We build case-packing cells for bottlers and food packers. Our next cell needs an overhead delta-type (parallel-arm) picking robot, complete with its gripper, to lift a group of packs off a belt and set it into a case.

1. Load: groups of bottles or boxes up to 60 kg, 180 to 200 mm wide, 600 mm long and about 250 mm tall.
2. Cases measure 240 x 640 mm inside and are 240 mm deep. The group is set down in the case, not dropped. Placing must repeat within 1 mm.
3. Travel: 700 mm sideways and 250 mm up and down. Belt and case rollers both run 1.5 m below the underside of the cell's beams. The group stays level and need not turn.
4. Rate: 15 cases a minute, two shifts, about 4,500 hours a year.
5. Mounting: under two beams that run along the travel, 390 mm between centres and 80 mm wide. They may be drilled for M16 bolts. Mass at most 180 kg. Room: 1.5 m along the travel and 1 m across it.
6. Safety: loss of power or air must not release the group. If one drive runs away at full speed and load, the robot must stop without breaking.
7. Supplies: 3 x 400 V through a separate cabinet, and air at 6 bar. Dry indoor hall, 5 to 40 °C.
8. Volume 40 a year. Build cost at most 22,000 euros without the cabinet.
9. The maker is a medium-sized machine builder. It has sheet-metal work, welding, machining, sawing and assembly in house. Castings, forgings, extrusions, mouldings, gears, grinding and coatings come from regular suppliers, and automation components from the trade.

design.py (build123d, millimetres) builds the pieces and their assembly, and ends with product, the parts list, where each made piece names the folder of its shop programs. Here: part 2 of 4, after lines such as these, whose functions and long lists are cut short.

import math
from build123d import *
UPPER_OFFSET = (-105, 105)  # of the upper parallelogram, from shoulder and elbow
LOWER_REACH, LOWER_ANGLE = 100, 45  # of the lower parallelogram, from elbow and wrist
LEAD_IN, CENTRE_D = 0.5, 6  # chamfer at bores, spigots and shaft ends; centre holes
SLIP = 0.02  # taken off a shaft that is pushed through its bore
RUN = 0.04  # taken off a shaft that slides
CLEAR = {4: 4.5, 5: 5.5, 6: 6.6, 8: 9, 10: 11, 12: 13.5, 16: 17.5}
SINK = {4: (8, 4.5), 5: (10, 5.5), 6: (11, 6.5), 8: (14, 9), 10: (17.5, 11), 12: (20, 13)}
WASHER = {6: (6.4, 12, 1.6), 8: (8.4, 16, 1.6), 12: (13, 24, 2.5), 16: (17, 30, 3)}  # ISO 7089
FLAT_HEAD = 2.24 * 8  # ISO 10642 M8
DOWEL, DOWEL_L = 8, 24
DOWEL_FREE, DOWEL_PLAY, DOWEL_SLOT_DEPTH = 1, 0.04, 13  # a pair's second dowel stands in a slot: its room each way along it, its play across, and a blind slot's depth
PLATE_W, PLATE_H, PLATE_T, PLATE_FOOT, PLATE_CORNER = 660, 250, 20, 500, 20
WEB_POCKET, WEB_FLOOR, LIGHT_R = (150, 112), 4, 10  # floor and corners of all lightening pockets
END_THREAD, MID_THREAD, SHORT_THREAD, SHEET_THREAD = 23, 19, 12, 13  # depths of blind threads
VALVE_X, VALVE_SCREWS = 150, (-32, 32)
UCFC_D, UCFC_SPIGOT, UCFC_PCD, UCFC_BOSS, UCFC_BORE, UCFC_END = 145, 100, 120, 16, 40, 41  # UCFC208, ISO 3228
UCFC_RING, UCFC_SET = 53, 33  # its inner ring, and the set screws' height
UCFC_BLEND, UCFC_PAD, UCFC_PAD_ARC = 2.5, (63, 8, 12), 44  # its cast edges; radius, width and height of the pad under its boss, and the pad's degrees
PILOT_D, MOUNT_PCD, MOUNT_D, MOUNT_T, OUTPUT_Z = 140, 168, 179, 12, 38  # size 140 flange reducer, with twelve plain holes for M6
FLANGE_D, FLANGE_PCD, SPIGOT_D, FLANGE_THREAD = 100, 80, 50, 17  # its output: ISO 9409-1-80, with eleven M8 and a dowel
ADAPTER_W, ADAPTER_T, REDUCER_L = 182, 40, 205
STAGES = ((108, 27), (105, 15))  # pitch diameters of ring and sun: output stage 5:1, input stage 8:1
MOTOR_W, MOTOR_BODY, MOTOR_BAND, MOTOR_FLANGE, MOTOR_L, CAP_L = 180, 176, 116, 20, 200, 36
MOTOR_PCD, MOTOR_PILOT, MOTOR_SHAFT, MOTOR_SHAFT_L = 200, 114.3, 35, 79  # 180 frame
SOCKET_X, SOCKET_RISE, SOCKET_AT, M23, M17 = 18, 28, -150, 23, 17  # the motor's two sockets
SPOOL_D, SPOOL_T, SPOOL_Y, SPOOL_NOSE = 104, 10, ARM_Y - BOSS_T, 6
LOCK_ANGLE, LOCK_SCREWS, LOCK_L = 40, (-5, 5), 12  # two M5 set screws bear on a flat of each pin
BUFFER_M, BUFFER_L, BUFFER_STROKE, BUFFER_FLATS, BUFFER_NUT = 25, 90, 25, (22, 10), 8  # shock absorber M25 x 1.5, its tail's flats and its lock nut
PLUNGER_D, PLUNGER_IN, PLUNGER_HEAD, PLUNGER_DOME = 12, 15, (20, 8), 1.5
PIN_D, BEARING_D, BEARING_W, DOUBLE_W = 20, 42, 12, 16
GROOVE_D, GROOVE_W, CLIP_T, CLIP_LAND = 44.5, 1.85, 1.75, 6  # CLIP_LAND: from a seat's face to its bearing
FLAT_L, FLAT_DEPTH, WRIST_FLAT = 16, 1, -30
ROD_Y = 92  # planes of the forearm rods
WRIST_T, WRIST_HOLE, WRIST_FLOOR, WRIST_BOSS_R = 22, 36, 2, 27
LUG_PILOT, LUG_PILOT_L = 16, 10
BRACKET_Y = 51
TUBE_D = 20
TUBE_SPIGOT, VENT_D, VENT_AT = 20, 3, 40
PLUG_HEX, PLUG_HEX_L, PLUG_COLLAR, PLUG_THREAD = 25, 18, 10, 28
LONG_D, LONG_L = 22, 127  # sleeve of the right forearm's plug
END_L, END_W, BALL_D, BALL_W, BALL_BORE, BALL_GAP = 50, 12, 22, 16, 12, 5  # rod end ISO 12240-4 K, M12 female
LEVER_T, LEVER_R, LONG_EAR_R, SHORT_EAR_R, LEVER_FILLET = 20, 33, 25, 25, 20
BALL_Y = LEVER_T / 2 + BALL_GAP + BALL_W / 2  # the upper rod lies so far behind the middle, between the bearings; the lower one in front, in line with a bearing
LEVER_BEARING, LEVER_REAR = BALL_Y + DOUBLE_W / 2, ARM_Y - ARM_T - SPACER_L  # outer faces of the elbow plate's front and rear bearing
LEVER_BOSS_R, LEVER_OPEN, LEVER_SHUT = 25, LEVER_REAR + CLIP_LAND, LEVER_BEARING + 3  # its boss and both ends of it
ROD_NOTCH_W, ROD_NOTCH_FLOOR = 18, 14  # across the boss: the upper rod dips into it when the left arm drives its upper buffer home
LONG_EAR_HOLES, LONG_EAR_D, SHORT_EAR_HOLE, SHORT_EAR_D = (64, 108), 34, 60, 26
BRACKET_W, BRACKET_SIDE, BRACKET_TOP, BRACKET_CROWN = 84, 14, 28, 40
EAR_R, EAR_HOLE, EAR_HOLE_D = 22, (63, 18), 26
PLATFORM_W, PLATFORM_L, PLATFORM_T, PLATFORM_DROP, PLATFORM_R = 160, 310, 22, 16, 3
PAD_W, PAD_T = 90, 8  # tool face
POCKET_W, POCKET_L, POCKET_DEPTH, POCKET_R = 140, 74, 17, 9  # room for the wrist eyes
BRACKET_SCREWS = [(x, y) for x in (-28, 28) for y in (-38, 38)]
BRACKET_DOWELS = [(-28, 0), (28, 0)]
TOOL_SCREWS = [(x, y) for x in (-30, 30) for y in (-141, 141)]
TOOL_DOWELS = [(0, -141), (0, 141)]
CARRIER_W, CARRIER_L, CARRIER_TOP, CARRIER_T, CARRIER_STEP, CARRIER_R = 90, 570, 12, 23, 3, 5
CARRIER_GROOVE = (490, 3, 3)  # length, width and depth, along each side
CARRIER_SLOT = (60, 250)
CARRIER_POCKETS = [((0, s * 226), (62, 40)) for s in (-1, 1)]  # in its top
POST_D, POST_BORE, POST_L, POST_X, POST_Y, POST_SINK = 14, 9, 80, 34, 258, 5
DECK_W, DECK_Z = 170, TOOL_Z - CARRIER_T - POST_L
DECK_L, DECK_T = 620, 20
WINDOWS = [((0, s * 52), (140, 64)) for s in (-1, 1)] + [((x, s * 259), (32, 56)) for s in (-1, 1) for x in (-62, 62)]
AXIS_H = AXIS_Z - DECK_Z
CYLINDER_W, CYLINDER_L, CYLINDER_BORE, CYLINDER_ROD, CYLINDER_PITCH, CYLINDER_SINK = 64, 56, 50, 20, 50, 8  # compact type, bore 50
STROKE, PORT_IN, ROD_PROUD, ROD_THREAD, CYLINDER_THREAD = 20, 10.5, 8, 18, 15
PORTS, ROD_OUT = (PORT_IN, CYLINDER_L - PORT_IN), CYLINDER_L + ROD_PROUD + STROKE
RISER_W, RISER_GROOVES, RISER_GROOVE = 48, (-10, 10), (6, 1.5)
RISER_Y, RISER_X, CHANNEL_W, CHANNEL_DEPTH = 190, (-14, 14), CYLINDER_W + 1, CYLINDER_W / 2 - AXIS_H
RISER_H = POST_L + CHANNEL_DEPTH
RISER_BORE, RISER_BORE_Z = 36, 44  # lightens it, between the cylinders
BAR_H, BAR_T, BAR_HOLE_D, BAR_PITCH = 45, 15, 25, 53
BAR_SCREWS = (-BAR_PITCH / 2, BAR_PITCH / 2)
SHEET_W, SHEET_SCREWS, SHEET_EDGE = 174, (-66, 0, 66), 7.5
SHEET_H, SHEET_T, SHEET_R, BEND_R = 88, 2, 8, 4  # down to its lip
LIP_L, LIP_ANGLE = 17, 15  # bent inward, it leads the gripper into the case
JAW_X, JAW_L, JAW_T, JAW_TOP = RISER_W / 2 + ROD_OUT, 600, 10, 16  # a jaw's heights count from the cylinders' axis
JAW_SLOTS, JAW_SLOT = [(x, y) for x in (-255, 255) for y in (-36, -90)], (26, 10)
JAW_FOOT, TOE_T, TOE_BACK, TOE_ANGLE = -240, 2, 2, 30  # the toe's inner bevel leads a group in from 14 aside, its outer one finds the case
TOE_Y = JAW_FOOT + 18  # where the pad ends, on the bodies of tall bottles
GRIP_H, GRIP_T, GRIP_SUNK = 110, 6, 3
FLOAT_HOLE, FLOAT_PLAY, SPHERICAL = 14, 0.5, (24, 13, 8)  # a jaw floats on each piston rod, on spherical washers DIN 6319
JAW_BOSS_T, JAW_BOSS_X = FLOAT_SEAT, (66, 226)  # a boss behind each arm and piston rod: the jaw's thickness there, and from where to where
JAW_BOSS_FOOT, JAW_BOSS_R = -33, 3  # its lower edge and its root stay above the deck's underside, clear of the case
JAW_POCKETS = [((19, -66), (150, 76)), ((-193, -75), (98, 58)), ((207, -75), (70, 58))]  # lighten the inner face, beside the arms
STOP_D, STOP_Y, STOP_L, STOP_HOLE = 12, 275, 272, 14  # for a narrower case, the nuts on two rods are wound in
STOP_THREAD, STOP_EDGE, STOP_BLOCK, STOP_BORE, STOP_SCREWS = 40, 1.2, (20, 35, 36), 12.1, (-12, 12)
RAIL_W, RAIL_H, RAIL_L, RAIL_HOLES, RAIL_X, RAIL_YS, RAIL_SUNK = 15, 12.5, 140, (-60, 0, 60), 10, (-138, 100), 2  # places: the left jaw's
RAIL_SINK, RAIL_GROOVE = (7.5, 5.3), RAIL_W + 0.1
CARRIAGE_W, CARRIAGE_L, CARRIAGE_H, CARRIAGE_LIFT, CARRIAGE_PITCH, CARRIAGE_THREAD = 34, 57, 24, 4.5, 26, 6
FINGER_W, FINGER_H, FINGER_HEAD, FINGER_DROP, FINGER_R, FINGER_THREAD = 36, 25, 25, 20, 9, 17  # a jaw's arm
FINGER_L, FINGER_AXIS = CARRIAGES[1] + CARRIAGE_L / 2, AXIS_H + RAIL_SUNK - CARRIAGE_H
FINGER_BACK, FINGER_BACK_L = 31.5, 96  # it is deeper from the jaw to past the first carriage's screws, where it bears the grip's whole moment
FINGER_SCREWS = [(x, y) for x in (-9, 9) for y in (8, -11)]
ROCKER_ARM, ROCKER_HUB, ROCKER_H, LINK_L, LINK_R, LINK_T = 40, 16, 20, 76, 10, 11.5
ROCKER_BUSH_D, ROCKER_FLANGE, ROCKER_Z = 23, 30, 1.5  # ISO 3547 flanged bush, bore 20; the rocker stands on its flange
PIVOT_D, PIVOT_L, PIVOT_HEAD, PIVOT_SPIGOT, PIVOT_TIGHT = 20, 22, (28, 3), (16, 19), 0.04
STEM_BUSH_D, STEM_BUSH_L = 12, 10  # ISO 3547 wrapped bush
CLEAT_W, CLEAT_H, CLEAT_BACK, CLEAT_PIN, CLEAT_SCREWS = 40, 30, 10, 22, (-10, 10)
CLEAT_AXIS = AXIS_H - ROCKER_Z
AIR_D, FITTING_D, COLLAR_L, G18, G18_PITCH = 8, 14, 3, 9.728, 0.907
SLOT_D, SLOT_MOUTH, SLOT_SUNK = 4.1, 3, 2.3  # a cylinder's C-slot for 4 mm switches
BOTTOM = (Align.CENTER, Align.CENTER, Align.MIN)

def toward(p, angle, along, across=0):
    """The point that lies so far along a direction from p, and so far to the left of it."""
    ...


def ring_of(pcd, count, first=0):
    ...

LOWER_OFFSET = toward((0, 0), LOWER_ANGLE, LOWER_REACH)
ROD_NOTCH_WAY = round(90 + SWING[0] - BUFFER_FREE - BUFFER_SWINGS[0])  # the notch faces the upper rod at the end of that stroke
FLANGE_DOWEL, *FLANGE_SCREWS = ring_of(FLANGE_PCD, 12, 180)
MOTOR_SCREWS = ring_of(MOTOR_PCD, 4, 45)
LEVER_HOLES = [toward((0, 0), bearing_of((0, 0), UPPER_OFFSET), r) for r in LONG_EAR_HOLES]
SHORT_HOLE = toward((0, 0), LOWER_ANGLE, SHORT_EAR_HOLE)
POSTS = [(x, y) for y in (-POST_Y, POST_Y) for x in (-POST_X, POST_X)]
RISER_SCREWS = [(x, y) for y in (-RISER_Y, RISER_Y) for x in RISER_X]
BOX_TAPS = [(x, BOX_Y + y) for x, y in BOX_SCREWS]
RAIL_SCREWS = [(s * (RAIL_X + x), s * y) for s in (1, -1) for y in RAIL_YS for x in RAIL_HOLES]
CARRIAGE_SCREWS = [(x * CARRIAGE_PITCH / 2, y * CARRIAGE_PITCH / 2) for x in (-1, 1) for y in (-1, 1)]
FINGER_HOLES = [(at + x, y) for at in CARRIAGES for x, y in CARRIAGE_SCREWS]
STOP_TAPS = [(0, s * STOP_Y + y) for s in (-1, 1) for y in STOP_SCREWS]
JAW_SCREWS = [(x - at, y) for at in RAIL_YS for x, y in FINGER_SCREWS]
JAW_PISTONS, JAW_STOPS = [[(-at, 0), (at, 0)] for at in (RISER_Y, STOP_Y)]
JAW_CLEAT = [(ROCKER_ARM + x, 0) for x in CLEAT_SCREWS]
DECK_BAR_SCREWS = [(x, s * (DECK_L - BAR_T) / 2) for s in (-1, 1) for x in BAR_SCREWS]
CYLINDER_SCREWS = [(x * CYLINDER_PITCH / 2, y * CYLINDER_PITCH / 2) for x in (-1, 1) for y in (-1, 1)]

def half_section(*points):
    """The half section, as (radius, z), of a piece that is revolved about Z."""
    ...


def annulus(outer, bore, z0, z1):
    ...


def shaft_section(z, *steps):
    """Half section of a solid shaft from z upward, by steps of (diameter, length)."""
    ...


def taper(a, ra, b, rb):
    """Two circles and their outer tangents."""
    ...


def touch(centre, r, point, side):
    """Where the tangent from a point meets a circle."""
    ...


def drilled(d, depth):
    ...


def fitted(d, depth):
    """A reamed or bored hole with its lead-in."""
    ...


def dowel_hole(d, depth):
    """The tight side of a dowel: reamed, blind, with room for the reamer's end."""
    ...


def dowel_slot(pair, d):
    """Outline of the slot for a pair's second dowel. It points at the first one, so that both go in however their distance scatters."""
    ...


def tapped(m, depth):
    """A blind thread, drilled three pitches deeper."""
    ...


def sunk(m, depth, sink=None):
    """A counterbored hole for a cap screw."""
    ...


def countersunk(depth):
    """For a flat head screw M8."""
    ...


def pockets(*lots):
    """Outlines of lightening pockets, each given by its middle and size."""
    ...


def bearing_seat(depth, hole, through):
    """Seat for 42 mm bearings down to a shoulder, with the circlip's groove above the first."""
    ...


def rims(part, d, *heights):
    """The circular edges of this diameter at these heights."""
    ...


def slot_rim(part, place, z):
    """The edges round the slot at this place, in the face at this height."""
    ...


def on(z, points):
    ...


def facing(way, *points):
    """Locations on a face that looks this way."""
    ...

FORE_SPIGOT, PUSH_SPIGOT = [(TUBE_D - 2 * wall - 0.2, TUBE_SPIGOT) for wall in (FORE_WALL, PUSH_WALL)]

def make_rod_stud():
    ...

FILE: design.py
def make_left_hand_stud():
    """Makes the lower levelling rod a turnbuckle."""
    return make_rod_stud()


def plug(sleeve):
    """Bears on the wrist eye's lug at z = 0. A spanner on the hexagon holds it against the screw."""
    end = sleeve + PLUG_HEX_L + PLUG_COLLAR + TUBE_SPIGOT
    with BuildPart() as part:
        revolve(shaft_section(-LUG_PILOT_L, (LUG_PILOT - RUN, LUG_PILOT_L), (LONG_D, sleeve + PLUG_HEX_L), (TUBE_D, PLUG_COLLAR), FORE_SPIGOT), Axis.Z)
        chamfer(rims(part, LUG_PILOT - RUN, -LUG_PILOT_L) + rims(part, FORE_SPIGOT[0], end), LEAD_IN)
        with BuildSketch(Plane.XY.offset(sleeve)):
            RegularPolygon(PLUG_HEX / 2, 6, major_radius=False)
        extrude(amount=PLUG_HEX_L)
        with Locations(facing((0, 0, -1), (0, 0, -LUG_PILOT_L))):
            tapped(12, PLUG_THREAD)
    return part.part


def make_short_plug():
    return plug(0)


def make_long_plug():
    return plug(LONG_L)


# ---- Levelling plate, wrist and platform

def lever_outline():
    with BuildSketch() as outline:
        add(taper((0, 0), LEVER_R, UPPER_OFFSET, LONG_EAR_R))
        add(taper((0, 0), LEVER_R, LOWER_OFFSET, SHORT_EAR_R))
        fillet(outline.vertices().sort_by_distance((0, LEVER_R * math.sqrt(2), 0))[0], LEVER_FILLET)
    return outline.sketch


def make_elbow_plate():
    """Joins the two parallelograms, in the arm's middle plane. Both bearings go in from the boss's -Z end; its shoulder and the circlip hold the pair."""
    with BuildPart() as part:
        extrude(lever_outline(), LEVER_T / 2, both=True)
        with Locations((0, 0, -LEVER_OPEN)):
            Cylinder(LEVER_BOSS_R, LEVER_OPEN + LEVER_SHUT, align=BOTTOM)
        with Locations(facing((0, 0, -1), (0, 0, -LEVER_OPEN))):
            bearing_seat((CLIP_LAND, LEVER_OPEN + LEVER_BEARING), WRIST_HOLE, LEVER_OPEN + LEVER_SHUT)
        with Locations(Rot(0, 0, ROD_NOTCH_WAY) * Pos(ROD_NOTCH_FLOOR, 0, -BALL_Y)):
            Box(LEVER_BOSS_R, 2 * LEVER_BOSS_R, ROD_NOTCH_W, align=(Align.MIN, Align.CENTER, Align.CENTER), mode=Mode.SUBTRACT)
        with Locations(on(LEVER_T / 2, LEVER_HOLES)):
            drilled(LONG_EAR_D, LEVER_T)
        with Locations((*SHORT_HOLE, LEVER_T / 2)):
            drilled(SHORT_EAR_D, LEVER_T)
        with Locations(on(LEVER_T / 2, [UPPER_OFFSET, LOWER_OFFSET])):
            drilled(12, LEVER_T)
    return part.part


def bracket_outline(ear):
    """The block round the wrist pin, alone or with the ear."""
    x, crown, foot = BRACKET_W / 2, BRACKET_CROWN / 2, (PLATFORM_W / 2, -PLATFORM_DROP)
    left = [(-crown, BRACKET_TOP), (-x, BRACKET_SIDE), (-x, -PLATFORM_DROP)]
    with BuildSketch() as outline:
        with BuildLine():
            if ear:
                tip = ThreePointArc(touch(LOWER_OFFSET, EAR_R, foot, 1), toward(LOWER_OFFSET, LOWER_ANGLE, EAR_R), touch(LOWER_OFFSET, EAR_R, left[0], -1))
                Polyline(tip @ 1, *left, foot, tip @ 0)
            else:
                Polyline(*left, *[(-u, v) for u, v in reversed(left)], close=True)
        make_face()
    return outline.sketch


def make_wrist_bracket():
    with BuildPart() as part:
        extrude(bracket_outline(False), BRACKET_Y, both=True)
        extrude(bracket_outline(True), LEVER_T / 2, both=True)
        with Locations((0, 0, BRACKET_Y)):
            fitted(PIN_D, 2 * BRACKET_Y)
        with Locations((*EAR_HOLE, LEVER_T / 2)):
            drilled(EAR_HOLE_D, LEVER_T)
        with Locations((*LOWER_OFFSET, LEVER_T / 2)):
            drilled(12, LEVER_T)
        with Locations(facing((0, 1, 0), *[(0, BRACKET_TOP, WRIST_FLAT + z) for z in LOCK_SCREWS])):
            drilled(5, BRACKET_TOP)
        with Locations(facing((0, -1, 0), *[(x, -PLATFORM_DROP, z) for x, z in BRACKET_SCREWS])):
            tapped(10, MID_THREAD)
        with Locations(facing((0, -1, 0), *[(x, -PLATFORM_DROP, z) for x, z in BRACKET_DOWELS])):
            dowel_hole(DOWEL, DOWEL_L / 2)
    return part.part


def make_platform():
    """Top face on z = 0, tool face below: four M10, and a hole and a slot for two 8 mm dowels."""
    high = PLATFORM_T + PAD_T
    with BuildPart() as part:
        with BuildSketch():
            RectangleRounded(PLATFORM_W, PLATFORM_L, PLATFORM_R)
        extrude(amount=-PLATFORM_T)
        with BuildSketch(Plane.XY.offset(-high)):
            Rectangle(PAD_W, PLATFORM_L)
        extrude(amount=PAD_T)
        with BuildSketch():
            with Locations((0, -ROD_Y), (0, ROD_Y)):
                RectangleRounded(POCKET_W, POCKET_L, POCKET_R)
        extrude(amount=-POCKET_DEPTH, mode=Mode.SUBTRACT)
        with Locations(on(0, TOOL_SCREWS), facing((0, 0, -1), *on(-high, BRACKET_SCREWS))):
            sunk(10, high)
        with Locations(on(0, BRACKET_DOWELS[:1]), facing((0, 0, -1), *on(-high, TOOL_DOWELS[:1]))):
            fitted(DOWEL, high)
        for pair, z, way in ((BRACKET_DOWELS, 0, -1), (TOOL_DOWELS, -high, 1)):
            extrude(Pos(0, 0, z) * dowel_slot(pair, DOWEL), way * DOWEL_SLOT_DEPTH, mode=Mode.SUBTRACT)
            chamfer(slot_rim(part, pair[1], z), LEAD_IN)
    return part.part


# ---- Gripper

GROOVE_CUTTER = 25  # the carrier's grooves run out in its curve
GROOVE_X = CARRIER_W / 2 - CARRIER_STEP - CARRIER_GROOVE[2] + GROOVE_CUTTER / 2


def make_carrier():
    """Top face on z = 0."""
    with BuildPart() as part:
        with BuildSketch():
            RectangleRounded(CARRIER_W, CARRIER_L, CARRIER_R)
        extrude(amount=-CARRIER_TOP)
        with BuildSketch():
            RectangleRounded(CARRIER_W - 2 * CARRIER_STEP, CARRIER_L - 2 * CARRIER_STEP, CARRIER_R)
        extrude(amount=-CARRIER_T)
        with BuildSketch():
            SlotOverall(CARRIER_SLOT[1], CARRIER_SLOT[0], rotation=90)
        extrude(amount=-CARRIER_T, mode=Mode.SUBTRACT)
        with BuildSketch(Plane.XY.offset(-CARRIER_TOP)):
            with Locations((-GROOVE_X, 0), (GROOVE_X, 0)):
                SlotOverall(CARRIER_GROOVE[0], GROOVE_CUTTER, rotation=90)
        extrude(amount=-CARRIER_GROOVE[1], mode=Mode.SUBTRACT)
        extrude(pockets(*CARRIER_POCKETS), WEB_FLOOR - CARRIER_T, mode=Mode.SUBTRACT)
        with Locations(BOX_TAPS):
            tapped(4, SHORT_THREAD)
        with Locations(TOOL_SCREWS):
            drilled(10, CARRIER_T)
        with Locations(TOOL_DOWELS):
            dowel_hole(DOWEL, DOWEL_L / 2)
        with Locations(POSTS):
            sunk(8, CARRIER_T, POST_SINK)
        with Locations(RISER_SCREWS):
            sunk(8, CARRIER_T)
    return part.part


def make_post():
    with BuildPart() as part:
        revolve(annulus(POST_D, POST_BORE, 0, POST_L), Axis.Z)
    return part.part


def make_riser():
    """Joins deck and carrier, and carries two cylinders back to back. Its grooved face looks toward -Y."""
    with BuildPart() as part:
        Box(RISER_W, CYLINDER_W, RISER_H, align=BOTTOM)
        with Locations([(x, -CYLINDER_W / 2, 0) for x in RISER_GROOVES]):
            Box(RISER_GROOVE[0], 2 * RISER_GROOVE[1], RISER_H, align=BOTTOM, mode=Mode.SUBTRACT)
        with Locations(facing((1, 0, 0), (RISER_W / 2, 0, RISER_BORE_Z))):
            drilled(RISER_BORE, RISER_W)
        with Locations([(x, 0, RISER_H) for x in RISER_X], facing((0, 0, -1), *[(x, 0, 0) for x in RISER_X])):
            tapped(8, MID_THREAD)
        for s in (-1, 1):
            with Locations(facing((s, 0, 0), *[(s * RISER_W / 2, y, CYLINDER_W / 2 + z) for y, z in CYLINDER_SCREWS])):
                tapped(6, CYLINDER_THREAD)
    return part.part

def make_deck():
    """Top face on z = 0. No screw stands out of its underside, which the group comes up to."""
    with BuildPart() as part:
        with BuildSketch():
            Rectangle(DECK_W, DECK_L)
            add(pockets(*WINDOWS), mode=Mode.SUBTRACT)
        extrude(amount=-DECK_T)
        for places, wide, deep in (([RISER_Y], CHANNEL_W, CHANNEL_DEPTH), (RAIL_YS, RAIL_GROOVE, RAIL_SUNK)):
            with BuildSketch():
                with Locations([(0, s * y) for s in (-1, 1) for y in places]):
                    Rectangle(DECK_W, wide)
            extrude(amount=-deep, mode=Mode.SUBTRACT)
        fitted(PIVOT_SPIGOT[0], DECK_T)
        with Locations(POSTS):
            drilled(8, DECK_T)
        with Locations(STOP_TAPS):
            drilled(6, DECK_T)
        with Locations(on(-RAIL_SUNK, RAIL_SCREWS)):
            tapped(4, SHORT_THREAD)
        with Locations(facing((0, 0, -1), *on(-DECK_T, RISER_SCREWS))):
            countersunk(DECK_T)
        with Locations(facing((0, 0, -1), *on(-DECK_T, DECK_BAR_SCREWS))):
            sunk(5, DECK_T)
        for s in (-1, 1):
            with Locations(facing((0, s, 0), *[(x, s * DECK_L / 2, -SHEET_EDGE) for x in SHEET_SCREWS])):
                tapped(6, SHEET_THREAD)
    return part.part


def make_end_bar():
    with BuildPart() as part:
        with BuildSketch():
            Rectangle(DECK_W, BAR_H)
            with GridLocations(BAR_PITCH, 0, 3, 1):
                Circle(BAR_HOLE_D / 2, mode=Mode.SUBTRACT)
        extrude(amount=BAR_T)
        with Locations(facing((0, -1, 0), *[(x, -BAR_H / 2, BAR_T / 2) for x in BAR_SCREWS])):
            tapped(5, SHORT_THREAD)
    return part.part


def make_end_sheet():
    """Hangs from y = 0 with its inner face on z = 0."""
    knee, way = (-SHEET_H, 0), 180 + LIP_ANGLE
    heel, tip = (-SHEET_H - SHEET_T * math.tan(math.radians(LIP_ANGLE / 2)), SHEET_T), [toward(knee, way, LIP_L, -t) for t in (0, SHEET_T)]
    with BuildPart() as part:
        with BuildSketch(Plane.YZ) as section:
            Polygon((0, 0), (0, SHEET_T), heel, tip[1], tip[0], knee, align=None)
            fillet(section.vertices().sort_by_distance((*heel, 0))[0], BEND_R + SHEET_T)
            fillet(section.vertices().sort_by_distance((*knee, 0))[0], BEND_R)
        extrude(amount=SHEET_W / 2, both=True)
        fillet(part.faces().sort_by(Axis.Y)[0].edges().sort_by(SortBy.LENGTH)[:2], SHEET_R)
        with Locations([(x, -SHEET_EDGE, SHEET_T) for x in SHEET_SCREWS]):
            drilled(CLEAR[6], SHEET_T)
    return part.part


TOE_IN = JAW_T - TOE_T - TOE_BACK
TOE_L, TOE_BACK_L = [deep / math.tan(math.radians(TOE_ANGLE)) for deep in (TOE_IN, TOE_BACK)]


def jaw_bosses():
    inner, outer = JAW_BOSS_X
    with BuildSketch() as outlines:
        with Locations([(s * (inner + outer) / 2, JAW_TOP) for s in (-1, 1)]):
            Rectangle(outer - inner, JAW_TOP - JAW_BOSS_FOOT, align=(Align.CENTER, Align.MAX))
        fillet(outlines.vertices().group_by(Axis.Y)[0], LIGHT_R)
    return outlines.sketch


def make_jaw_plate():
    """Inner face on z = 0; the cylinders pull on y = 0. The pad lies in a recess, behind the toe.
    Two bosses on the outer face spread the arms' moment, and the pistons' push against the stop nuts."""
    with BuildPart() as part:
        with BuildSketch(Plane.YZ):
            Polygon((JAW_TOP, 0), (JAW_TOP, JAW_T), (JAW_FOOT + TOE_BACK_L, JAW_T), (JAW_FOOT, TOE_IN + TOE_T), (JAW_FOOT, TOE_IN), (JAW_FOOT + TOE_L, 0), align=None)
            with Locations((TOE_Y, 0)):
                Rectangle(GRIP_H, GRIP_SUNK, align=Align.MIN, mode=Mode.SUBTRACT)
        extrude(amount=JAW_L / 2, both=True)
        extrude(jaw_bosses(), JAW_BOSS_T)
        roots = part.edges().filter_by_position(Axis.Z, JAW_T - 0.1, JAW_T + 0.1).filter_by_position(Axis.Y, JAW_BOSS_FOOT - 1, JAW_TOP - 1)
        fillet(roots, JAW_BOSS_R)
        extrude(pockets(*JAW_POCKETS), JAW_T - WEB_FLOOR, mode=Mode.SUBTRACT)
        with BuildSketch():
            with Locations(JAW_SLOTS):
                SlotOverall(*JAW_SLOT, rotation=90)
        extrude(amount=JAW_T, mode=Mode.SUBTRACT)
        for places, d in ((JAW_SCREWS, CLEAR[8]), (JAW_CLEAT, CLEAR[6]), (JAW_STOPS, STOP_HOLE), (JAW_PISTONS, FLOAT_HOLE)):
            with Locations(on(JAW_BOSS_T, places)):
                drilled(d, JAW_BOSS_T)
    return part.part


GRIP_BEVEL = (GRIP_T - GRIP_SUNK) / math.tan(math.radians(TOE_ANGLE))
GRIP_SECTION = [(0, 0), (0, GRIP_SUNK), (GRIP_BEVEL, GRIP_T), (GRIP_H, GRIP_T), (GRIP_H, 0)]


def make_grip_pad():
    """Sponge rubber, glued on z = 0. It gives 1.5 mm under the grip, and so reaches the narrower items of a row too"""
    with BuildPart() as part:
        with BuildSketch(Plane.YZ):
            Polygon(*GRIP_SECTION[::-1], align=None)
        extrude(amount=JAW_L / 2, both=True)
    return part.part


def finger_outline():
    bevel, step = FINGER_BACK - FINGER_AXIS - JAW_TOP, FINGER_BACK - FINGER_H
    with BuildSketch() as outline:
        Polygon((0, -FINGER_DROP), (FINGER_HEAD, -FINGER_DROP), (FINGER_HEAD, 0), (FINGER_L, 0), (FINGER_L, FINGER_H), (FINGER_BACK_L + step, FINGER_H),
                (FINGER_BACK_L, FINGER_BACK), (bevel, FINGER_BACK), (0, FINGER_BACK - bevel), align=None)
        fillet([outline.vertices().sort_by_distance(corner)[0] for corner in ((FINGER_HEAD, 0, 0), (FINGER_BACK_L + step, FINGER_H, 0))], FINGER_R)
    return outline.sketch


def make_jaw_arm():
    """Takes the grip's moment from the jaw, on x = 0, to two carriages under y = 0"""
    with BuildPart() as part:
        extrude(finger_outline(), FINGER_W / 2, both=True)
        with Locations(facing((-1, 0, 0), *[(0, FINGER_AXIS + y, z) for z, y in FINGER_SCREWS])):
            tapped(8, FINGER_THREAD)
        with Locations(facing((0, 1, 0), *[(x, FINGER_BACK, z) for x, z in FINGER_HOLES])):
            sunk(4, FINGER_BACK, FINGER_BACK - FINGER_H)
    return part.part


def make_stop_rod():
    """Passes clear through both jaws; M12 at each end."""
    with BuildPart() as part:
        Cylinder(STOP_D / 2, STOP_L)
        chamfer(part.edges().filter_by(GeomType.CIRCLE), STOP_EDGE)
    return part.part


def make_stop_block():
    """Stands on the deck and holds a stop rod by its middle, with a set screw"""
    with BuildPart() as part:
        Box(*STOP_BLOCK, align=BOTTOM)
        with Locations(facing((1, 0, 0), (STOP_BLOCK[0] / 2, 0, AXIS_H))):
            drilled(STOP_BORE, STOP_BLOCK[0])
        with Locations([(0, y, STOP_BLOCK[2]) for y in STOP_SCREWS]):
            drilled(CLEAR[6], STOP_BLOCK[2])
        with Locations((0, 0, STOP_BLOCK[2])):
            drilled(6, STOP_BLOCK[2] - AXIS_H)
    return part.part


ROCKER_ENDS = [(-ROCKER_ARM, 0), (ROCKER_ARM, 0)]


def rocker_outline():
    with BuildSketch() as outline:
        for end in ROCKER_ENDS:
            add(taper((0, 0), ROCKER_HUB + 1, end, LINK_R))
    return outline.sketch


def make_rocker():
    """Turns in the middle of the deck, with a link to each jaw"""
    with BuildPart() as part:
        extrude(rocker_outline(), LINK_T)
        Cylinder(ROCKER_HUB, ROCKER_H, align=BOTTOM)
        with Locations(facing((0, 0, -1), (0, 0, 0))):
            fitted(ROCKER_BUSH_D, ROCKER_H)
        with Locations(on(LINK_T, ROCKER_ENDS)):
            drilled(8, LINK_T)
    return part.part


def make_rocker_pin():
    """Pressed into the deck down to its shoulder, on z = 0"""
    spigot = (PIVOT_SPIGOT[0] + PIVOT_TIGHT, PIVOT_SPIGOT[1])
    with BuildPart() as part:
        revolve(shaft_section(-spigot[1], spigot, (PIVOT_D - RUN, PIVOT_L), PIVOT_HEAD), Axis.Z)
        chamfer(rims(part, spigot[0], -spigot[1]) + rims(part, PIVOT_D - RUN, 0) + rims(part, PIVOT_HEAD[0], PIVOT_L), LEAD_IN)
    return part.part


def make_jaw_link():
    """From the rocker to a jaw's cleat"""
    with BuildPart() as part:
        with BuildSketch():
            SlotCenterToCenter(LINK_L, 2 * LINK_R)
        extrude(amount=LINK_T)
        with Locations((-LINK_L / 2, 0, LINK_T), (LINK_L / 2, 0, LINK_T)):
            fitted(STEM_BUSH_D, LINK_T)
    return part.part


def make_cleat():
    """Its back bears on the jaw at x = 0; the link lies on its foot, in line with the screws"""
    with BuildPart() as part:
        Box(CLEAT_PIN + LINK_R, CLEAT_W, LINK_T, align=(Align.MIN, Align.CENTER, Align.MIN))
        Box(CLEAT_BACK, CLEAT_W, CLEAT_H, align=(Align.MIN, Align.CENTER, Align.MIN))
        with Locations((CLEAT_PIN, 0, LINK_T)):
            drilled(8, LINK_T)
        with Locations(facing((-1, 0, 0), *[(0, y, CLEAT_AXIS) for y in CLEAT_SCREWS])):
            drilled(6, CLEAT_BACK)
    return part.part


# ---- Standard parts

CAP_HEAD = {4: (7, 3), 5: (8.5, 4), 6: (10, 5), 8: (13, 6), 10: (16, 8), 12: (18, 10)}  # ISO 4762: head and key
HEXAGON = {6: 10, 12: 18, 16: 24, 20: 30, 25: 32}
NUT_H = {6: 5.2, 12: 10.8, 16: 14.8}  # ISO 4032


def hexagon(across, z):
    with BuildSketch(Plane.XY.offset(z)) as sketch:
        RegularPolygon(across / 2, 6, major_radius=False)
    return sketch.sketch


def shank(m, length):
    return [(0, -length), (m / 2 - 0.6, -length), (m / 2, 0.6 - length), (m / 2, 0)]


def make_cap_screw(m, length):
    head, key = CAP_HEAD[m]
    with BuildPart() as part:
        revolve(half_section(*shank(m, length), (head / 2, 0), (head / 2, 0.9 * m), (head / 2 - 0.09 * m, m), (0, m)), Axis.Z)
        extrude(hexagon(key, m), -0.55 * m, mode=Mode.SUBTRACT)
    return part.part


def make_button_screw(length):
    """ISO 7380 M6."""
    with BuildPart() as part:
        with BuildSketch(Plane.XZ):
            with BuildLine():
                side = Polyline((2.1, 3.3), (0, 3.3), *shank(6, length), (5.25, 0), (5.25, 0.5))
                RadiusArc(side @ 1, side @ 0, -5.6)
            make_face()
        revolve(axis=Axis.Z)
        extrude(hexagon(4, 3.3), -2, mode=Mode.SUBTRACT)
    return part.part


def make_flat_screw(length):
    """ISO 10642 M8; its top lies on z = 0."""
    head = (FLAT_HEAD - 8) / 2
    with BuildPart() as part:
        revolve(half_section(*shank(8, length)[:-1], (4, -head), (FLAT_HEAD / 2, 0), (0, 0)), Axis.Z)
        extrude(hexagon(5, 0), -3.5, mode=Mode.SUBTRACT)
    return part.part


def make_shoulder_screw(thread, shoulder, head):
    """ISO 7379, from three steps of (diameter, length); its shoulder seats on z = 0."""
    top = shoulder[1] + head[1]
    with BuildPart() as part:
        revolve(shaft_section(-thread[1], thread, (shoulder[0] - RUN, shoulder[1]), head), Axis.Z)
        chamfer(rims(part, thread[0], -thread[1]) + rims(part, head[0], top), 0.6)
        extrude(hexagon(shoulder[0] / 2, top), -4, mode=Mode.SUBTRACT)
    return part.part


SERRATED, RING_LUG_T, BARREL, EARTH_WIRE = (11, 6.4, 0.7), 1, (8, 16), 4  # DIN 6798 A, and the lug's barrel from and to


def make_ring_lug():
    """DIN 46234, M6 for 6 mm2; the wire leaves along X."""
    with BuildPart() as part:
        extrude(taper((0, 0), 5.5, (BARREL[0] + 1, 0), 2.5), RING_LUG_T)
        with Locations(facing((-1, 0, 0), (BARREL[1], 0, 3))):
            Cylinder(3, BARREL[1] - BARREL[0], align=BOTTOM)
        with Locations(facing((1, 0, 0), (BARREL[1], 0, 3))):
            drilled(EARTH_WIRE + 0.1, 6)
        Hole(3.25)
    return part.part


def crowned(across, high):
    """Half section that chamfers a hexagon's corners."""
    r, corner = across / 2, across / math.sqrt(3) + 0.01
    drop = 0.8 * (corner - r)
    return half_section((0, 0), (r - 0.01, 0), (corner, drop), (corner, high - drop), (r - 0.01, high), (0, high))


def make_hex_bolt(m, length):
    high = 0.625 * m
    with BuildPart() as part:
        extrude(hexagon(HEXAGON[m], 0), high)
        revolve(crowned(HEXAGON[m], high), Axis.Z, mode=Mode.INTERSECT)
        revolve(half_section(*shank(m, length), (0, 0)), Axis.Z)
    return part.part


def make_nut(m, high, insert=0):
    with BuildPart() as part:
        extrude(hexagon(HEXAGON[m], 0), high)
        revolve(crowned(HEXAGON[m], high), Axis.Z, mode=Mode.INTERSECT)
        if insert:
            revolve(half_section((0, high), (0.7 * m, high), (0.6 * m, high + insert), (0, high + insert)), Axis.Z)
        Hole(m / 2)
    return part.part


def make_flange_nut():
    """ISO 7043 M12, with a nylon insert."""
    with BuildPart() as part:
        extrude(hexagon(HEXAGON[12], 0), 13)
        revolve(crowned(HEXAGON[12], 13), Axis.Z, mode=Mode.INTERSECT)
        revolve(half_section((0, 0), (13, 0), (13, 1.8), (8.5, 3.8), (8.5, 15), (7.5, 16), (0, 16)), Axis.Z)
        Hole(6)
    return part.part


def make_ring(outer, bore, high):
    """A washer, bush or plain ring on z = 0."""
    with BuildPart() as part:
        revolve(annulus(outer, bore, 0, high), Axis.Z)
    return part.part


def make_washer(m):
    bore, outer, high = WASHER[m]
    return make_ring(outer, bore, high)


def make_spherical_washers():
    outer, bore, high = SPHERICAL
    with BuildPart() as part:
        revolve(half_section((bore / 2, 0), (outer / 2, 0), (outer / 2, 5), (outer / 2 - 2, 5), (outer / 2, high - 1.2), (outer / 2, high), (bore / 2, high)), Axis.Z)
    return part.part


def make_flanged_bush():
    """Its flange lies under z = 0."""
    with BuildPart() as part:
        revolve(shaft_section(-ROCKER_Z, (ROCKER_FLANGE, ROCKER_Z), (ROCKER_BUSH_D, ROCKER_H)), Axis.Z)
        Hole(PIVOT_D / 2)
    return part.part


def make_buffer():
    """Body of a shock absorber, threaded all along; its nose is on z = 0 and ends the plunger's stroke"""
    across, length = BUFFER_FLATS
    with BuildPart() as part:
        Cylinder(BUFFER_M / 2, BUFFER_L, align=BOTTOM)
        chamfer(rims(part, BUFFER_M, 0, BUFFER_L), 2 * LEAD_IN)
        with Locations([(s * (across + BUFFER_M) / 2, 0, BUFFER_L - length) for s in (-1, 1)]):
            Box(BUFFER_M, BUFFER_M, length, align=BOTTOM, mode=Mode.SUBTRACT)
        with Locations(facing((0, 0, -1), (0, 0, 0))):
            drilled(PLUNGER_D, PLUNGER_IN + BUFFER_STROKE + 1)
    return part.part


def make_buffer_plunger():
    """Run right out by its spring, with a domed head for the arm's edge"""
    r, head, tip = PLUNGER_D / 2, PLUNGER_HEAD[0] / 2, -BUFFER_STROKE - PLUNGER_HEAD[1]
    with BuildPart() as part:
        with BuildSketch(Plane.XZ):
            with BuildLine():
                stem = Polyline((0, tip), (0, PLUNGER_IN), (r, PLUNGER_IN), (r, -BUFFER_STROKE), (head, -BUFFER_STROKE), (head, tip + PLUNGER_DOME))
                TangentArc(stem @ 0, stem @ 1, tangent=(1, 0))
            make_face()
        revolve(axis=Axis.Z)
    return part.part


def rail_section(play):
    with BuildSketch(Plane.YZ) as section:
        Rectangle(RAIL_W + 2 * play, RAIL_H + play, align=(Align.CENTER, Align.MIN))
        with Locations((-RAIL_W / 2, 8), (RAIL_W / 2, 8)):
            Circle(1.8 - play, mode=Mode.SUBTRACT)
    return section.sketch


def make_rail():
    with BuildPart() as part:
        extrude(rail_section(0), RAIL_L / 2, both=True)
        with Locations([(x, 0, RAIL_H) for x in RAIL_HOLES]):
            drilled(*RAIL_SINK)
            drilled(CLEAR[4], RAIL_H)
    return part.part


def make_carriage():
    """Its rail stands on z = 0."""
    with BuildPart() as part:
        with Locations((0, 0, CARRIAGE_LIFT)):
            Box(CARRIAGE_L, CARRIAGE_W - 1, CARRIAGE_H - CARRIAGE_LIFT - 0.5, align=BOTTOM)
            Box(40, CARRIAGE_W, CARRIAGE_H - CARRIAGE_LIFT, align=BOTTOM)
        extrude(rail_section(0.03), CARRIAGE_L, both=True, mode=Mode.SUBTRACT)
        with Locations(on(CARRIAGE_H, CARRIAGE_SCREWS)):
            drilled(4, CARRIAGE_THREAD)
    return part.part


def make_dowel(d, length):
    with BuildPart() as part:
        Cylinder(d / 2, length, align=BOTTOM)
        chamfer(part.edges().filter_by(GeomType.CIRCLE), d / 10)
    return part.part


def make_set_screw(m, length):
    """ISO 4026."""
    with BuildPart() as part:
        revolve(half_section(*shank(m, length), (0, 0)), Axis.Z)
        extrude(hexagon(m / 2, 0), -3, mode=Mode.SUBTRACT)
    return part.part


def race(bore, outer):
    return bore + 0.32 * (outer - bore)


def make_inner_ring(bore, outer, wide):
    return make_ring(race(bore, outer), bore, wide)


def make_outer_ring(bore, outer, wide):
    """With its rolling elements and seals, which stand back from the faces."""
    r0, r1, r2 = race(bore, outer) / 2 + 0.05, race(outer, bore) / 2, outer / 2
    with BuildPart() as part:
        revolve(half_section((r0, 0.6), (r1, 0.6), (r1, 0), (r2, 0), (r2, wide), (r1, wide), (r1, wide - 0.6), (r0, wide - 0.6)), Axis.Z)
        chamfer(rims(part, outer, 0, wide), 0.3)
    return part.part


DOUBLE_BALL, DOUBLE_ROWS = 5.5, (4.5, 11.5)


def ball_rows(d):
    with BuildSketch(Plane.XZ) as rows:
        with Locations([((PIN_D + BEARING_D) / 4, z) for z in DOUBLE_ROWS]):
            Circle(d / 2)
    return rows.sketch


def make_double_inner_ring():
    with BuildPart() as part:
        add(make_inner_ring(PIN_D, BEARING_D, DOUBLE_W))
        revolve(ball_rows(DOUBLE_BALL + RUN), Axis.Z, mode=Mode.SUBTRACT)
    return part.part


def make_double_outer_ring():
    with BuildPart() as part:
        add(make_outer_ring(PIN_D, BEARING_D, DOUBLE_W))
        revolve(ball_rows(DOUBLE_BALL), Axis.Z)
    return part.part


def make_shaft_seal(shaft, outer, wide):
    r, rim = shaft / 2, outer / 2
    with BuildPart() as part:
        revolve(half_section((rim, 0), (rim, wide), (r + 1, wide), (r + 1, 3), (r - 0.3, 1.7), (r + 1, 0.5), (r + 2, 0.5), (r + 2, wide - 2), (rim - 2, wide - 2), (rim - 2, 0)), Axis.Z)
    return part.part


def make_circlip():
    """DIN 472 42 x 1.75, as it sits in its groove."""
    with BuildPart() as part:
        with BuildSketch():
            Circle(GROOVE_D / 2)
            Circle(18.2, mode=Mode.SUBTRACT)
            with Locations((18.6, -7), (18.6, 7)):
                Circle(2.3)
                Circle(1.2, mode=Mode.SUBTRACT)
            with Locations((20, 0)):
                Rectangle(10, 9, mode=Mode.SUBTRACT)
        extrude(amount=CLIP_T)
    return part.part


def make_rod_end():
    """The ball's axis is Z, the shank lies along X."""
    with BuildPart() as part:
        Cylinder(16, END_W)
        chamfer(part.edges().filter_by(GeomType.CIRCLE), 1)
        with BuildSketch(Plane.XY):
            Polygon((12, 0), (12, 5), (20, 8.5), (END_L - 10, 8.5), (END_L - 7, 11), (END_L, 11), (END_L, 0), align=None)
        revolve(axis=Axis.X)
        with Locations((END_L, 0, 10.5), (END_L, 0, -10.5)):
            Box(22, 22, 2, mode=Mode.SUBTRACT)
        Sphere(BALL_D / 2 + 0.03, mode=Mode.SUBTRACT)
        with Locations(facing((1, 0, 0), (END_L, 0, 0))):
            drilled(12, 23)
    return part.part


def make_rod_end_ball():
    with BuildPart() as part:
        Sphere(BALL_D / 2)
        Box(BALL_D + 2, BALL_D + 2, BALL_W, mode=Mode.INTERSECT)
        Hole(BALL_BORE / 2)
    return part.part


# ---- Flange bearing UCFC208, on its mounting face

def make_bearing_housing():
    with BuildPart() as part:
        revolve(half_section((40, -10), (UCFC_SPIGOT / 2 - 1, -10), (UCFC_SPIGOT / 2, -9), (UCFC_SPIGOT / 2, 0), (UCFC_D / 2, 0), (UCFC_D / 2, 9),
                             (48, 11), (45, 26), (41, 26), (40, 22)), Axis.Z)
        fillet(rims(part, UCFC_D, 9) + rims(part, 96, 11) + rims(part, 90, 26), UCFC_BLEND)
        with BuildSketch():
            SlotArc(CenterArc((0, 0), UCFC_PAD[0], 270 - UCFC_PAD_ARC / 2, UCFC_PAD_ARC, mode=Mode.PRIVATE), UCFC_PAD[1])
        extrude(amount=UCFC_PAD[2])
        with Locations(ring_of(UCFC_PCD, 4, 45)):
            Cylinder(12.2, UCFC_BOSS, align=BOTTOM)
        with Locations(on(UCFC_BOSS + 10, ring_of(UCFC_PCD, 4, 45))):
            drilled(28, 10)
            drilled(14, UCFC_BOSS + 10)
        with Locations(NIPPLE):
            drilled(6, 6)
    return part.part


NIPPLE = Plane((47.5, 0, 18), z_dir=(1, 0, 0)).location


def make_grease_nipple():
    """DIN 71412 A, M6."""
    with BuildPart() as part:
        revolve(half_section((0, -5), (3, -5), (3, 3), (2.4, 4), (2.4, 5.5), (3.25, 7), (2.2, 9.5), (0, 9.5)), Axis.Z)
        extrude(hexagon(7, 0), 3)
    return part.part


def make_insert_inner_ring():
    with BuildPart() as part:
        revolve(annulus(UCFC_RING, UCFC_BORE, -8, UCFC_END), Axis.Z)
        chamfer(rims(part, UCFC_RING, -8, UCFC_END), 1)
        with Locations(SET_SCREWS):
            drilled(8, 10)
    return part.part


SET_SCREWS = [Plane((*toward((0, 0), a, UCFC_BORE / 2 + 8 - SLIP / 2), UCFC_SET), z_dir=(*toward((0, 0), a, 1), 0)).location for a in (120, 240)]



def orbit(stage):
    return sum(STAGES[stage]) / 4


def planet_d(stage):
    return (STAGES[stage][0] - STAGES[stage][1]) / 2


def stage_ratio(stage):
    return 1 + STAGES[stage][0] / STAGES[stage][1]


PLANET_Z, PLANET_W, PLANET_PIN, PLAY = (-52, -114), (34, 20), (14, 12), 0.2
OUTPUT_BEARING, OUTPUT_BEARING_Z = (85, 120, 23), (-13, -80)  # taper rollers 32917
INPUT_BEARING, INPUT_BEARING_Z = (50, 80, 16), -144  # 6010
SEAM_Z, CLAMP_Z = -118, ADAPTER_T / 2 - REDUCER_L
ADAPTER_SCREWS, ADAPTER_SCREW_L = ring_of(170, 8, 22.5), 4
CLAMP_X, CLAMP_SEAT, KEY_HOLE_D = -24.5, -8, 15  # the clamp screw across the hub's slit


def make_reducer_housing():
    """Both ring gears are cut in it."""
    r, ring2, ring1 = PILOT_D / 2, STAGES[0][0] / 2, STAGES[1][0] / 2
    with BuildPart() as part:
        revolve(half_section((66, PLATE_T), (r - 1, PLATE_T), (r, PLATE_T - 1), (r, 0), (MOUNT_D / 2, 0), (MOUNT_D / 2, -MOUNT_T), (r, -MOUNT_T), (r, SEAM_Z),
                             (ring1, SEAM_Z), (ring1, -80), (60, -80), (60, -57), (ring2, -57), (ring2, -13), (60, -13), (60, 10), (66, 10)), Axis.Z)
        with Locations(ring_of(MOUNT_PCD, 12, 15)):
            drilled(CLEAR[6], MOUNT_T)
    return part.part


def make_motor_adapter():
    front = ADAPTER_T - REDUCER_L
    with BuildPart() as part:
        with BuildSketch(Plane.XY.offset(-REDUCER_L)) as square:
            Rectangle(ADAPTER_W, ADAPTER_W)
            chamfer(square.vertices(), 15)
        extrude(amount=ADAPTER_T)
        revolve(half_section((0, front), (PILOT_D / 2 + 8, front), (PILOT_D / 2, front + 8), (PILOT_D / 2, SEAM_Z), (0, SEAM_Z)), Axis.Z)
        revolve(half_section((0, SEAM_Z), (36, SEAM_Z), (36, -128), (40, -128), (40, -150), (56, -156), (56, 5 - REDUCER_L), (MOTOR_PILOT / 2, 5 - REDUCER_L),
                             (MOTOR_PILOT / 2, 1 - REDUCER_L), (MOTOR_PILOT / 2 + 1, -REDUCER_L), (0, -REDUCER_L)), Axis.Z, mode=Mode.SUBTRACT)
        with Locations(facing((0, 0, -1), *on(-REDUCER_L, MOTOR_SCREWS))):
            drilled(12, 26)
        with Locations(on(front, ADAPTER_SCREWS)):
            drilled(*SINK[6])
            drilled(6, SINK[6][1] + ADAPTER_SCREW_L + 1)
        with Locations(facing((0, -1, 0), (CLAMP_X, -ADAPTER_W / 2, CLAMP_Z))):
            drilled(KEY_HOLE_D, 48)  # the key reaches the clamp screw here
    return part.part


def make_sealing_plug():
    with BuildPart() as part:
        revolve(shaft_section(-8, (KEY_HOLE_D, 8), (KEY_HOLE_D + 3, 1.5)), Axis.Z)
        chamfer(rims(part, KEY_HOLE_D, -8), LEAD_IN)
    return part.part


def make_output_carrier():
    top, z = PLANET_Z[0] + PLANET_W[0] + PLAY, PLANET_Z[0] - PLAY
    with BuildPart() as part:
        revolve(shaft_section(top, (OUTPUT_BEARING[0], 10 - top), (FLANGE_D, OUTPUT_Z - 10)), Axis.Z)
        revolve(annulus(OUTPUT_BEARING[0], STAGES[0][1] + 2, OUTPUT_BEARING_Z[1], z), Axis.Z)
        with Locations(on(z, ring_of(2 * orbit(0), 6))):
            Cylinder(PLANET_PIN[0] / 2, top - z, align=BOTTOM)  # three planet pins and three stays
        with Locations((0, 0, OUTPUT_Z)):
            fitted(SPIGOT_D, SPOOL_NOSE + 2)
        with Locations(on(OUTPUT_Z, FLANGE_SCREWS)):
            drilled(8, FLANGE_THREAD)
        with Locations((*FLANGE_DOWEL, OUTPUT_Z)):
            fitted(DOWEL, 8)
    return part.part


def make_middle_carrier():
    """Carries the input planets, and is the sun of the output stage."""
    disc = PLANET_Z[1] + PLANET_W[1] + PLAY
    with BuildPart() as part:
        revolve(shaft_section(disc, (90, 12), (STAGES[0][1] - PLAY, PLANET_Z[0] + PLANET_W[0] - disc - 12)), Axis.Z)
        with Locations(on(PLANET_Z[1] - 3, ring_of(2 * orbit(1), 3))):
            Cylinder(PLANET_PIN[1] / 2, PLANET_W[1] + 4, align=BOTTOM)
            Cylinder(PLANET_PIN[1] / 2 + 3, 3 - PLAY, align=BOTTOM)
    return part.part


def make_planet(stage):
    return make_ring(planet_d(stage) - PLAY, PLANET_PIN[stage] + 0.06, PLANET_W[stage])


def make_input_shaft():
    """Sun pinion with a slit clamp hub for the motor shaft."""
    with BuildPart() as part:
        revolve(shaft_section(CLAMP_Z - 11, (64, 22), (INPUT_BEARING[0], SEAM_Z - CLAMP_Z - 11),
                              (STAGES[1][1] - PLAY, PLANET_Z[1] + PLANET_W[1] - SEAM_Z)), Axis.Z)
        with Locations(facing((0, 0, -1), (0, 0, CLAMP_Z - 11))):
            fitted(MOTOR_SHAFT, 72)
        with Locations((CLAMP_X, 0, CLAMP_Z)):
            Box(20, 2, 30, mode=Mode.SUBTRACT)
        with Locations(facing((0, -1, 0), (CLAMP_X, CLAMP_SEAT - 22, CLAMP_Z))):
            drilled(SINK[8][0], 22)
            drilled(CLEAR[8], 22 - CLAMP_SEAT)
            drilled(8, 60)
    return part.part


# ---- Servo motor, 180 frame, 2 kW, on its flange face

STATOR_D, STATOR_BORE, STATOR_Z, STATOR_L, SLOTS = 150, 90, -108, 60, 12
FRONT_BEARING, FRONT_BEARING_Z = (40, 80, 18), -24  # 6208
REAR_BEARING, REAR_BEARING_Z = (30, 62, 16), -148  # 6206
BRAKE_Z, CAP_D = -192, 112
COVER_L, COVER_SEAT, COVER_SCREWS = 26, 12, [(x, y) for x in (-37, 37) for y in (-82, 82)]  # the rear cover's seam, and its screws in their notches
LABEL, LABEL_Z = (34, 65), -88  # rating plate


def make_motor_flange():
    with BuildPart() as part:
        with BuildSketch() as square:
            Rectangle(MOTOR_W, MOTOR_W)
            chamfer(square.vertices(), 14)
        extrude(amount=-MOTOR_FLANGE)
        revolve(shaft_section(FRONT_BEARING_Z, (92, -FRONT_BEARING_Z), (MOTOR_PILOT, 4)), Axis.Z)
        revolve(annulus(STATOR_D - 6, 96, -MOTOR_FLANGE, -8), Axis.Z, mode=Mode.SUBTRACT)
        revolve(shaft_section(FRONT_BEARING_Z, FRONT_BEARING[1:], (62, 10)), Axis.Z, mode=Mode.SUBTRACT)
        with Locations(MOTOR_SCREWS):
            drilled(CLEAR[12], MOTOR_FLANGE)
    return part.part


def make_motor_frame():
    """Notched at the corners for the flange screws, with cooling ribs on each side."""
    with BuildPart() as part:
        with BuildSketch(Plane.XY.offset(-MOTOR_L)):
            RectangleRounded(MOTOR_BODY, MOTOR_BAND, 3)
            RectangleRounded(MOTOR_BAND, MOTOR_BODY, 3)
            with PolarLocations(MOTOR_BODY / 2, 4):
                with Locations([(0, s * y) for s in (-1, 1) for y in (28, 37, 46)]):
                    Rectangle(12, 4.5, mode=Mode.SUBTRACT)
        extrude(amount=MOTOR_L - MOTOR_FLANGE)
        revolve(shaft_section(-MOTOR_L, (26, 6), (STATOR_D, MOTOR_L)), Axis.Z, mode=Mode.SUBTRACT)
        with BuildSketch(Plane.XY.offset(COVER_L - MOTOR_L)):
            Rectangle(MOTOR_W, MOTOR_W)
            RectangleRounded(MOTOR_BODY - 2, MOTOR_BAND - 2, 2, mode=Mode.SUBTRACT)
            RectangleRounded(MOTOR_BAND - 2, MOTOR_BODY - 2, 2, mode=Mode.SUBTRACT)
        extrude(amount=-1, mode=Mode.SUBTRACT)
        with Locations(on(-MOTOR_L, COVER_SCREWS)):
            Box(25, 14, COVER_SEAT, align=BOTTOM, mode=Mode.SUBTRACT)
        with Locations(facing((0, 0, -1), *on(COVER_SEAT - MOTOR_L, COVER_SCREWS))):
            drilled(5, 11)
    return part.part


def make_rating_plate():
    with BuildPart() as part:
        with BuildSketch():
            RectangleRounded(*LABEL, 2)
        extrude(amount=0.5)
    return part.part


def stator_slots(play):
    with BuildSketch(Plane.XY.offset(STATOR_Z)) as slots:
        with PolarLocations(57, SLOTS):
            RectangleRounded(18 - play, 14 - play, 3)
    return slots.sketch


def make_stator():
    with BuildPart() as part:
        revolve(annulus(STATOR_D, STATOR_BORE, STATOR_Z, STATOR_Z + STATOR_L), Axis.Z)
        extrude(stator_slots(0), STATOR_L, mode=Mode.SUBTRACT)
    return part.part

def make_winding():
    with BuildPart() as part:
        for z in (STATOR_Z - 18, STATOR_Z + STATOR_L):
            revolve(annulus(136, 94, z, z + 18), Axis.Z)
        fillet(rims(part, 136, STATOR_Z - 18, STATOR_Z + STATOR_L + 18) + rims(part, 94, STATOR_Z - 18, STATOR_Z + STATOR_L + 18), 8)
        extrude(stator_slots(0.4), STATOR_L)
    return part.part


def make_rotor():
    """Shaft, core and ten magnets."""
    tail, rear = -MOTOR_L - 22, REAR_BEARING_Z + REAR_BEARING[2]
    with BuildPart() as part:
        revolve(shaft_section(tail, (10, BRAKE_Z - tail), (REAR_BEARING[0], rear - BRAKE_Z), (38, STATOR_Z - rear), (STATOR_BORE - 2, STATOR_L),
                              (48, FRONT_BEARING_Z - STATOR_Z - STATOR_L), (FRONT_BEARING[0], 4 - FRONT_BEARING_Z), (MOTOR_SHAFT, MOTOR_SHAFT_L - 4)), Axis.Z)
        chamfer(rims(part, MOTOR_SHAFT, MOTOR_SHAFT_L), 1)
        with Locations((0, 0, STATOR_Z)):
            with PolarLocations(STATOR_BORE / 2 - 1, 10):
                Box(8, 4, STATOR_L, align=BOTTOM, mode=Mode.SUBTRACT)
    return part.part


def make_end_shield():
    z = REAR_BEARING_Z
    with BuildPart() as part:
        revolve(half_section((27, z - 3), (STATOR_D / 2, z - 3), (STATOR_D / 2, z + 8), (38, z + 8), (38, z + 16), (31, z + 16), (31, z), (27, z)), Axis.Z)
    return part.part


def make_brake():
    """Coil and springs, armature plate and end plate, round the friction disc."""
    z = REAR_BEARING_Z - 3
    with BuildPart() as part:
        revolve(half_section((26, z), (62, z), (62, BRAKE_Z), (26, BRAKE_Z), (26, BRAKE_Z + 4), (55, BRAKE_Z + 4), (55, BRAKE_Z + 11), (26, BRAKE_Z + 11),
                             (26, z - 22), (34, z - 22), (34, z - 6), (26, z - 6)), Axis.Z)
    return part.part


def make_brake_disc():
    with BuildPart() as part:
        revolve(annulus(106, REAR_BEARING[0], BRAKE_Z + 4.2, BRAKE_Z + 10.8), Axis.Z)
        revolve(annulus(44, REAR_BEARING[0], BRAKE_Z + 1, BRAKE_Z + 21), Axis.Z)
    return part.part


def make_encoder():
    """Housing with the read head, open toward its board."""
    with BuildPart() as part:
        revolve(half_section((7, -MOTOR_L), (30, -MOTOR_L), (30, -MOTOR_L - 25), (27, -MOTOR_L - 25), (27, -MOTOR_L - 10), (7, -MOTOR_L - 10)), Axis.Z)
    return part.part


def make_encoder_board():
    z = -MOTOR_L - 25
    with BuildPart() as part:
        revolve(shaft_section(z - 1.6, (60, 1.6)), Axis.Z)
        with Locations((-8, 0, z - 2.4)):
            Box(12, 12, 1.6)
        with Locations((0, 21, z - 3.6)):
            Box(16, 6, 4)
    return part.part


def make_encoder_cap():
    end = -MOTOR_L - CAP_L
    with BuildPart() as part:
        revolve(shaft_section(end, (CAP_D, CAP_L)), Axis.Z)
        fillet(rims(part, CAP_D, end), 6)
        revolve(shaft_section(end + 3, (CAP_D - 10, CAP_L)), Axis.Z, mode=Mode.SUBTRACT)
    return part.part


def keyed_mouth(d, depth, *more_keys):
    """A socket's mouth, with the key that lets its plug in one way only; a further key codes it."""
    with BuildPart() as hollow:
        with BuildSketch():
            Circle(d / 2)
            with Locations([Rot(0, 0, angle) * Pos(0, d / 2) for angle in (0, *more_keys)]):
                Rectangle(2, 3, mode=Mode.SUBTRACT)
        extrude(amount=-depth)
    add(hollow.part, mode=Mode.SUBTRACT)


def make_motor_socket(d):
    """Angled, keyed socket with its mouth on z = 0."""
    with BuildPart() as part:
        revolve(shaft_section(-40, (d + 3, 28), (d, 12)), Axis.Z)
        with Locations(facing((0, 1, 0), (0, -SOCKET_RISE, -26))):
            Cylinder(d / 2 - 1, SOCKET_RISE, align=BOTTOM)
            Box(d + 3, d + 3, 4, align=BOTTOM)
        keyed_mouth(d - 5, 10)
    return part.part


def make_cable_plug(d, cable):
    """Its coupling nut screws onto the socket; the cable leaves toward +Z."""
    with BuildPart() as part:
        revolve(half_section((d / 2, -9), (d / 2 + 2.5, -9), (d / 2 + 2.5, 10), (d / 2 + 1, 10), (d / 2 + 1, 40), (cable / 2 + 2, PLUG_L), (cable / 2 + 0.1, PLUG_L),
                             (cable / 2 + 0.1, PLUG_L - 12), (0, PLUG_L - 12), (0, 0), (d / 2, 0)), Axis.Z)
    return part.part


PLUG_L, TAIL_L, POWER_CABLE, SIGNAL_CABLE, VALVE_CABLE = 52, 26, 12, 7, 5


def make_panel_socket(d, cable, code):
    """Flange on z = 0, keyed mouth above it for the cabinet's cable, thread and cable gland below."""
    with BuildPart() as part:
        revolve(shaft_section(-TAIL_L, (d - 3, TAIL_L - 15), (d, 15), (d + 8, 4), (d + 2, 16)), Axis.Z)
        with Locations((0, 0, 20)):
            keyed_mouth(d - 3, 14, code)
        with Locations(facing((0, 0, -1), (0, 0, -TAIL_L))):
            drilled(cable + 0.2, 12)
    return part.part


# ---- Air

VALVE_W, VALVE_H, VALVE_L, VALVE_PORTS, VALVE_MOUTH, SILENCERS = 30, 35, 80, (-10, 10), 53, (-20, 20)  # VALVE_PORTS: shut, open
VALVE_TWINS, VALVE_INLET, VALVE_SOCKET, M12 = (-7.5, 7.5), (-VALVE_W / 2, 0, 24), (0, 58, 44), 12  # VALVE_TWINS: left, right


def make_valve():
    """On top two twin outlets, each with its throttle; at its side a coupling plug and two silencers; on its coils a keyed socket"""
    outlets = [(x, y) for x in VALVE_TWINS for y in VALVE_PORTS]
    with BuildPart() as part:
        Box(VALVE_W, VALVE_L, VALVE_H, align=BOTTOM)
        with Locations((0, 0, 3)):
            Box(22, VALVE_L + 70, 29, align=BOTTOM)
        with Locations(on(VALVE_H, outlets)):
            Cylinder(FITTING_D / 2, VALVE_MOUTH - VALVE_H, align=BOTTOM)
        with Locations([(0, 2.3 * y, VALVE_H) for y in VALVE_PORTS]):
            Cylinder(4, 12, align=BOTTOM)
        with Locations(facing((-1, 0, 0), VALVE_INLET)):
            for d, length in ((17, 7), (12, 13), (9.5, 19), (10, 27)):
                Cylinder(d / 2, length, align=BOTTOM)
        with Locations(facing((-1, 0, 0), *[(-VALVE_W / 2, y, VALVE_INLET[2]) for y in SILENCERS])):
            Cylinder(7, 22, align=BOTTOM)
        with Locations(on(VALVE_MOUTH, outlets)):
            drilled(AIR_D + 0.2, 14)
        with Locations(facing((-1, 0, 0), (VALVE_INLET[0] - 27, *VALVE_INLET[1:]))):
            drilled(7.2, 27)
        with Locations(facing((0, 0, -1), VALVE_SOCKET)):
            Cylinder(M12 / 2, 12, align=BOTTOM)
        with Locations(VALVE_SOCKET):
            keyed_mouth(M12 - 3, 8)
        with Locations([(0, y, VALVE_H) for y in VALVE_SCREWS]):
            drilled(CLEAR[4], VALVE_H)
    return part.part


PISTON_L, HEAD_L, DUCT_D, PORT_DEPTH = 13, 11.5, 3, 5.2
CYLINDER_PORTS = facing((0, 1, 0), *[(0, CYLINDER_W / 2, z) for z in PORTS])
FULL_OUT = HEAD_L + STROKE + PISTON_L


def make_cylinder():
    """Compact cylinder on its rear face; the ports look toward +Y."""
    with BuildPart() as part:
        with BuildSketch():
            RectangleRounded(CYLINDER_W, CYLINDER_W, 5)
            with PolarLocations(CYLINDER_W / 2 - SLOT_SUNK, 2):
                Circle(SLOT_D / 2, mode=Mode.SUBTRACT)
                Rectangle(SLOT_D, SLOT_MOUTH, align=(Align.MIN, Align.CENTER), mode=Mode.SUBTRACT)
        extrude(amount=CYLINDER_L)
        revolve(shaft_section(HEAD_L - 3, (36, 3), (CYLINDER_BORE, STROKE + PISTON_L), (36, 3), (CYLINDER_ROD + RUN, CYLINDER_L)), Axis.Z, mode=Mode.SUBTRACT)
        with Locations(on(CYLINDER_L, CYLINDER_SCREWS)):
            sunk(6, CYLINDER_L, CYLINDER_SINK)
        with Locations(CYLINDER_PORTS):
            drilled(G18, PORT_DEPTH)
            drilled(DUCT_D, 16)
    return part.part


def make_piston_rod():
    """Drawn fully out."""
    with BuildPart() as part:
        revolve(shaft_section(FULL_OUT - PISTON_L, (CYLINDER_BORE - 0.1, PISTON_L), (CYLINDER_ROD, ROD_OUT - FULL_OUT)), Axis.Z)
        with Locations((0, 0, ROD_OUT)):
            drilled(10, ROD_THREAD)
    return part.part


CHECK_L, CHECK_T, CHECK_TOP, CHECK_FOOT = 52, 20, 26, -12
CHECK_PORTS = [(z - CYLINDER_L / 2, CHECK_T / 2) for z in PORTS]
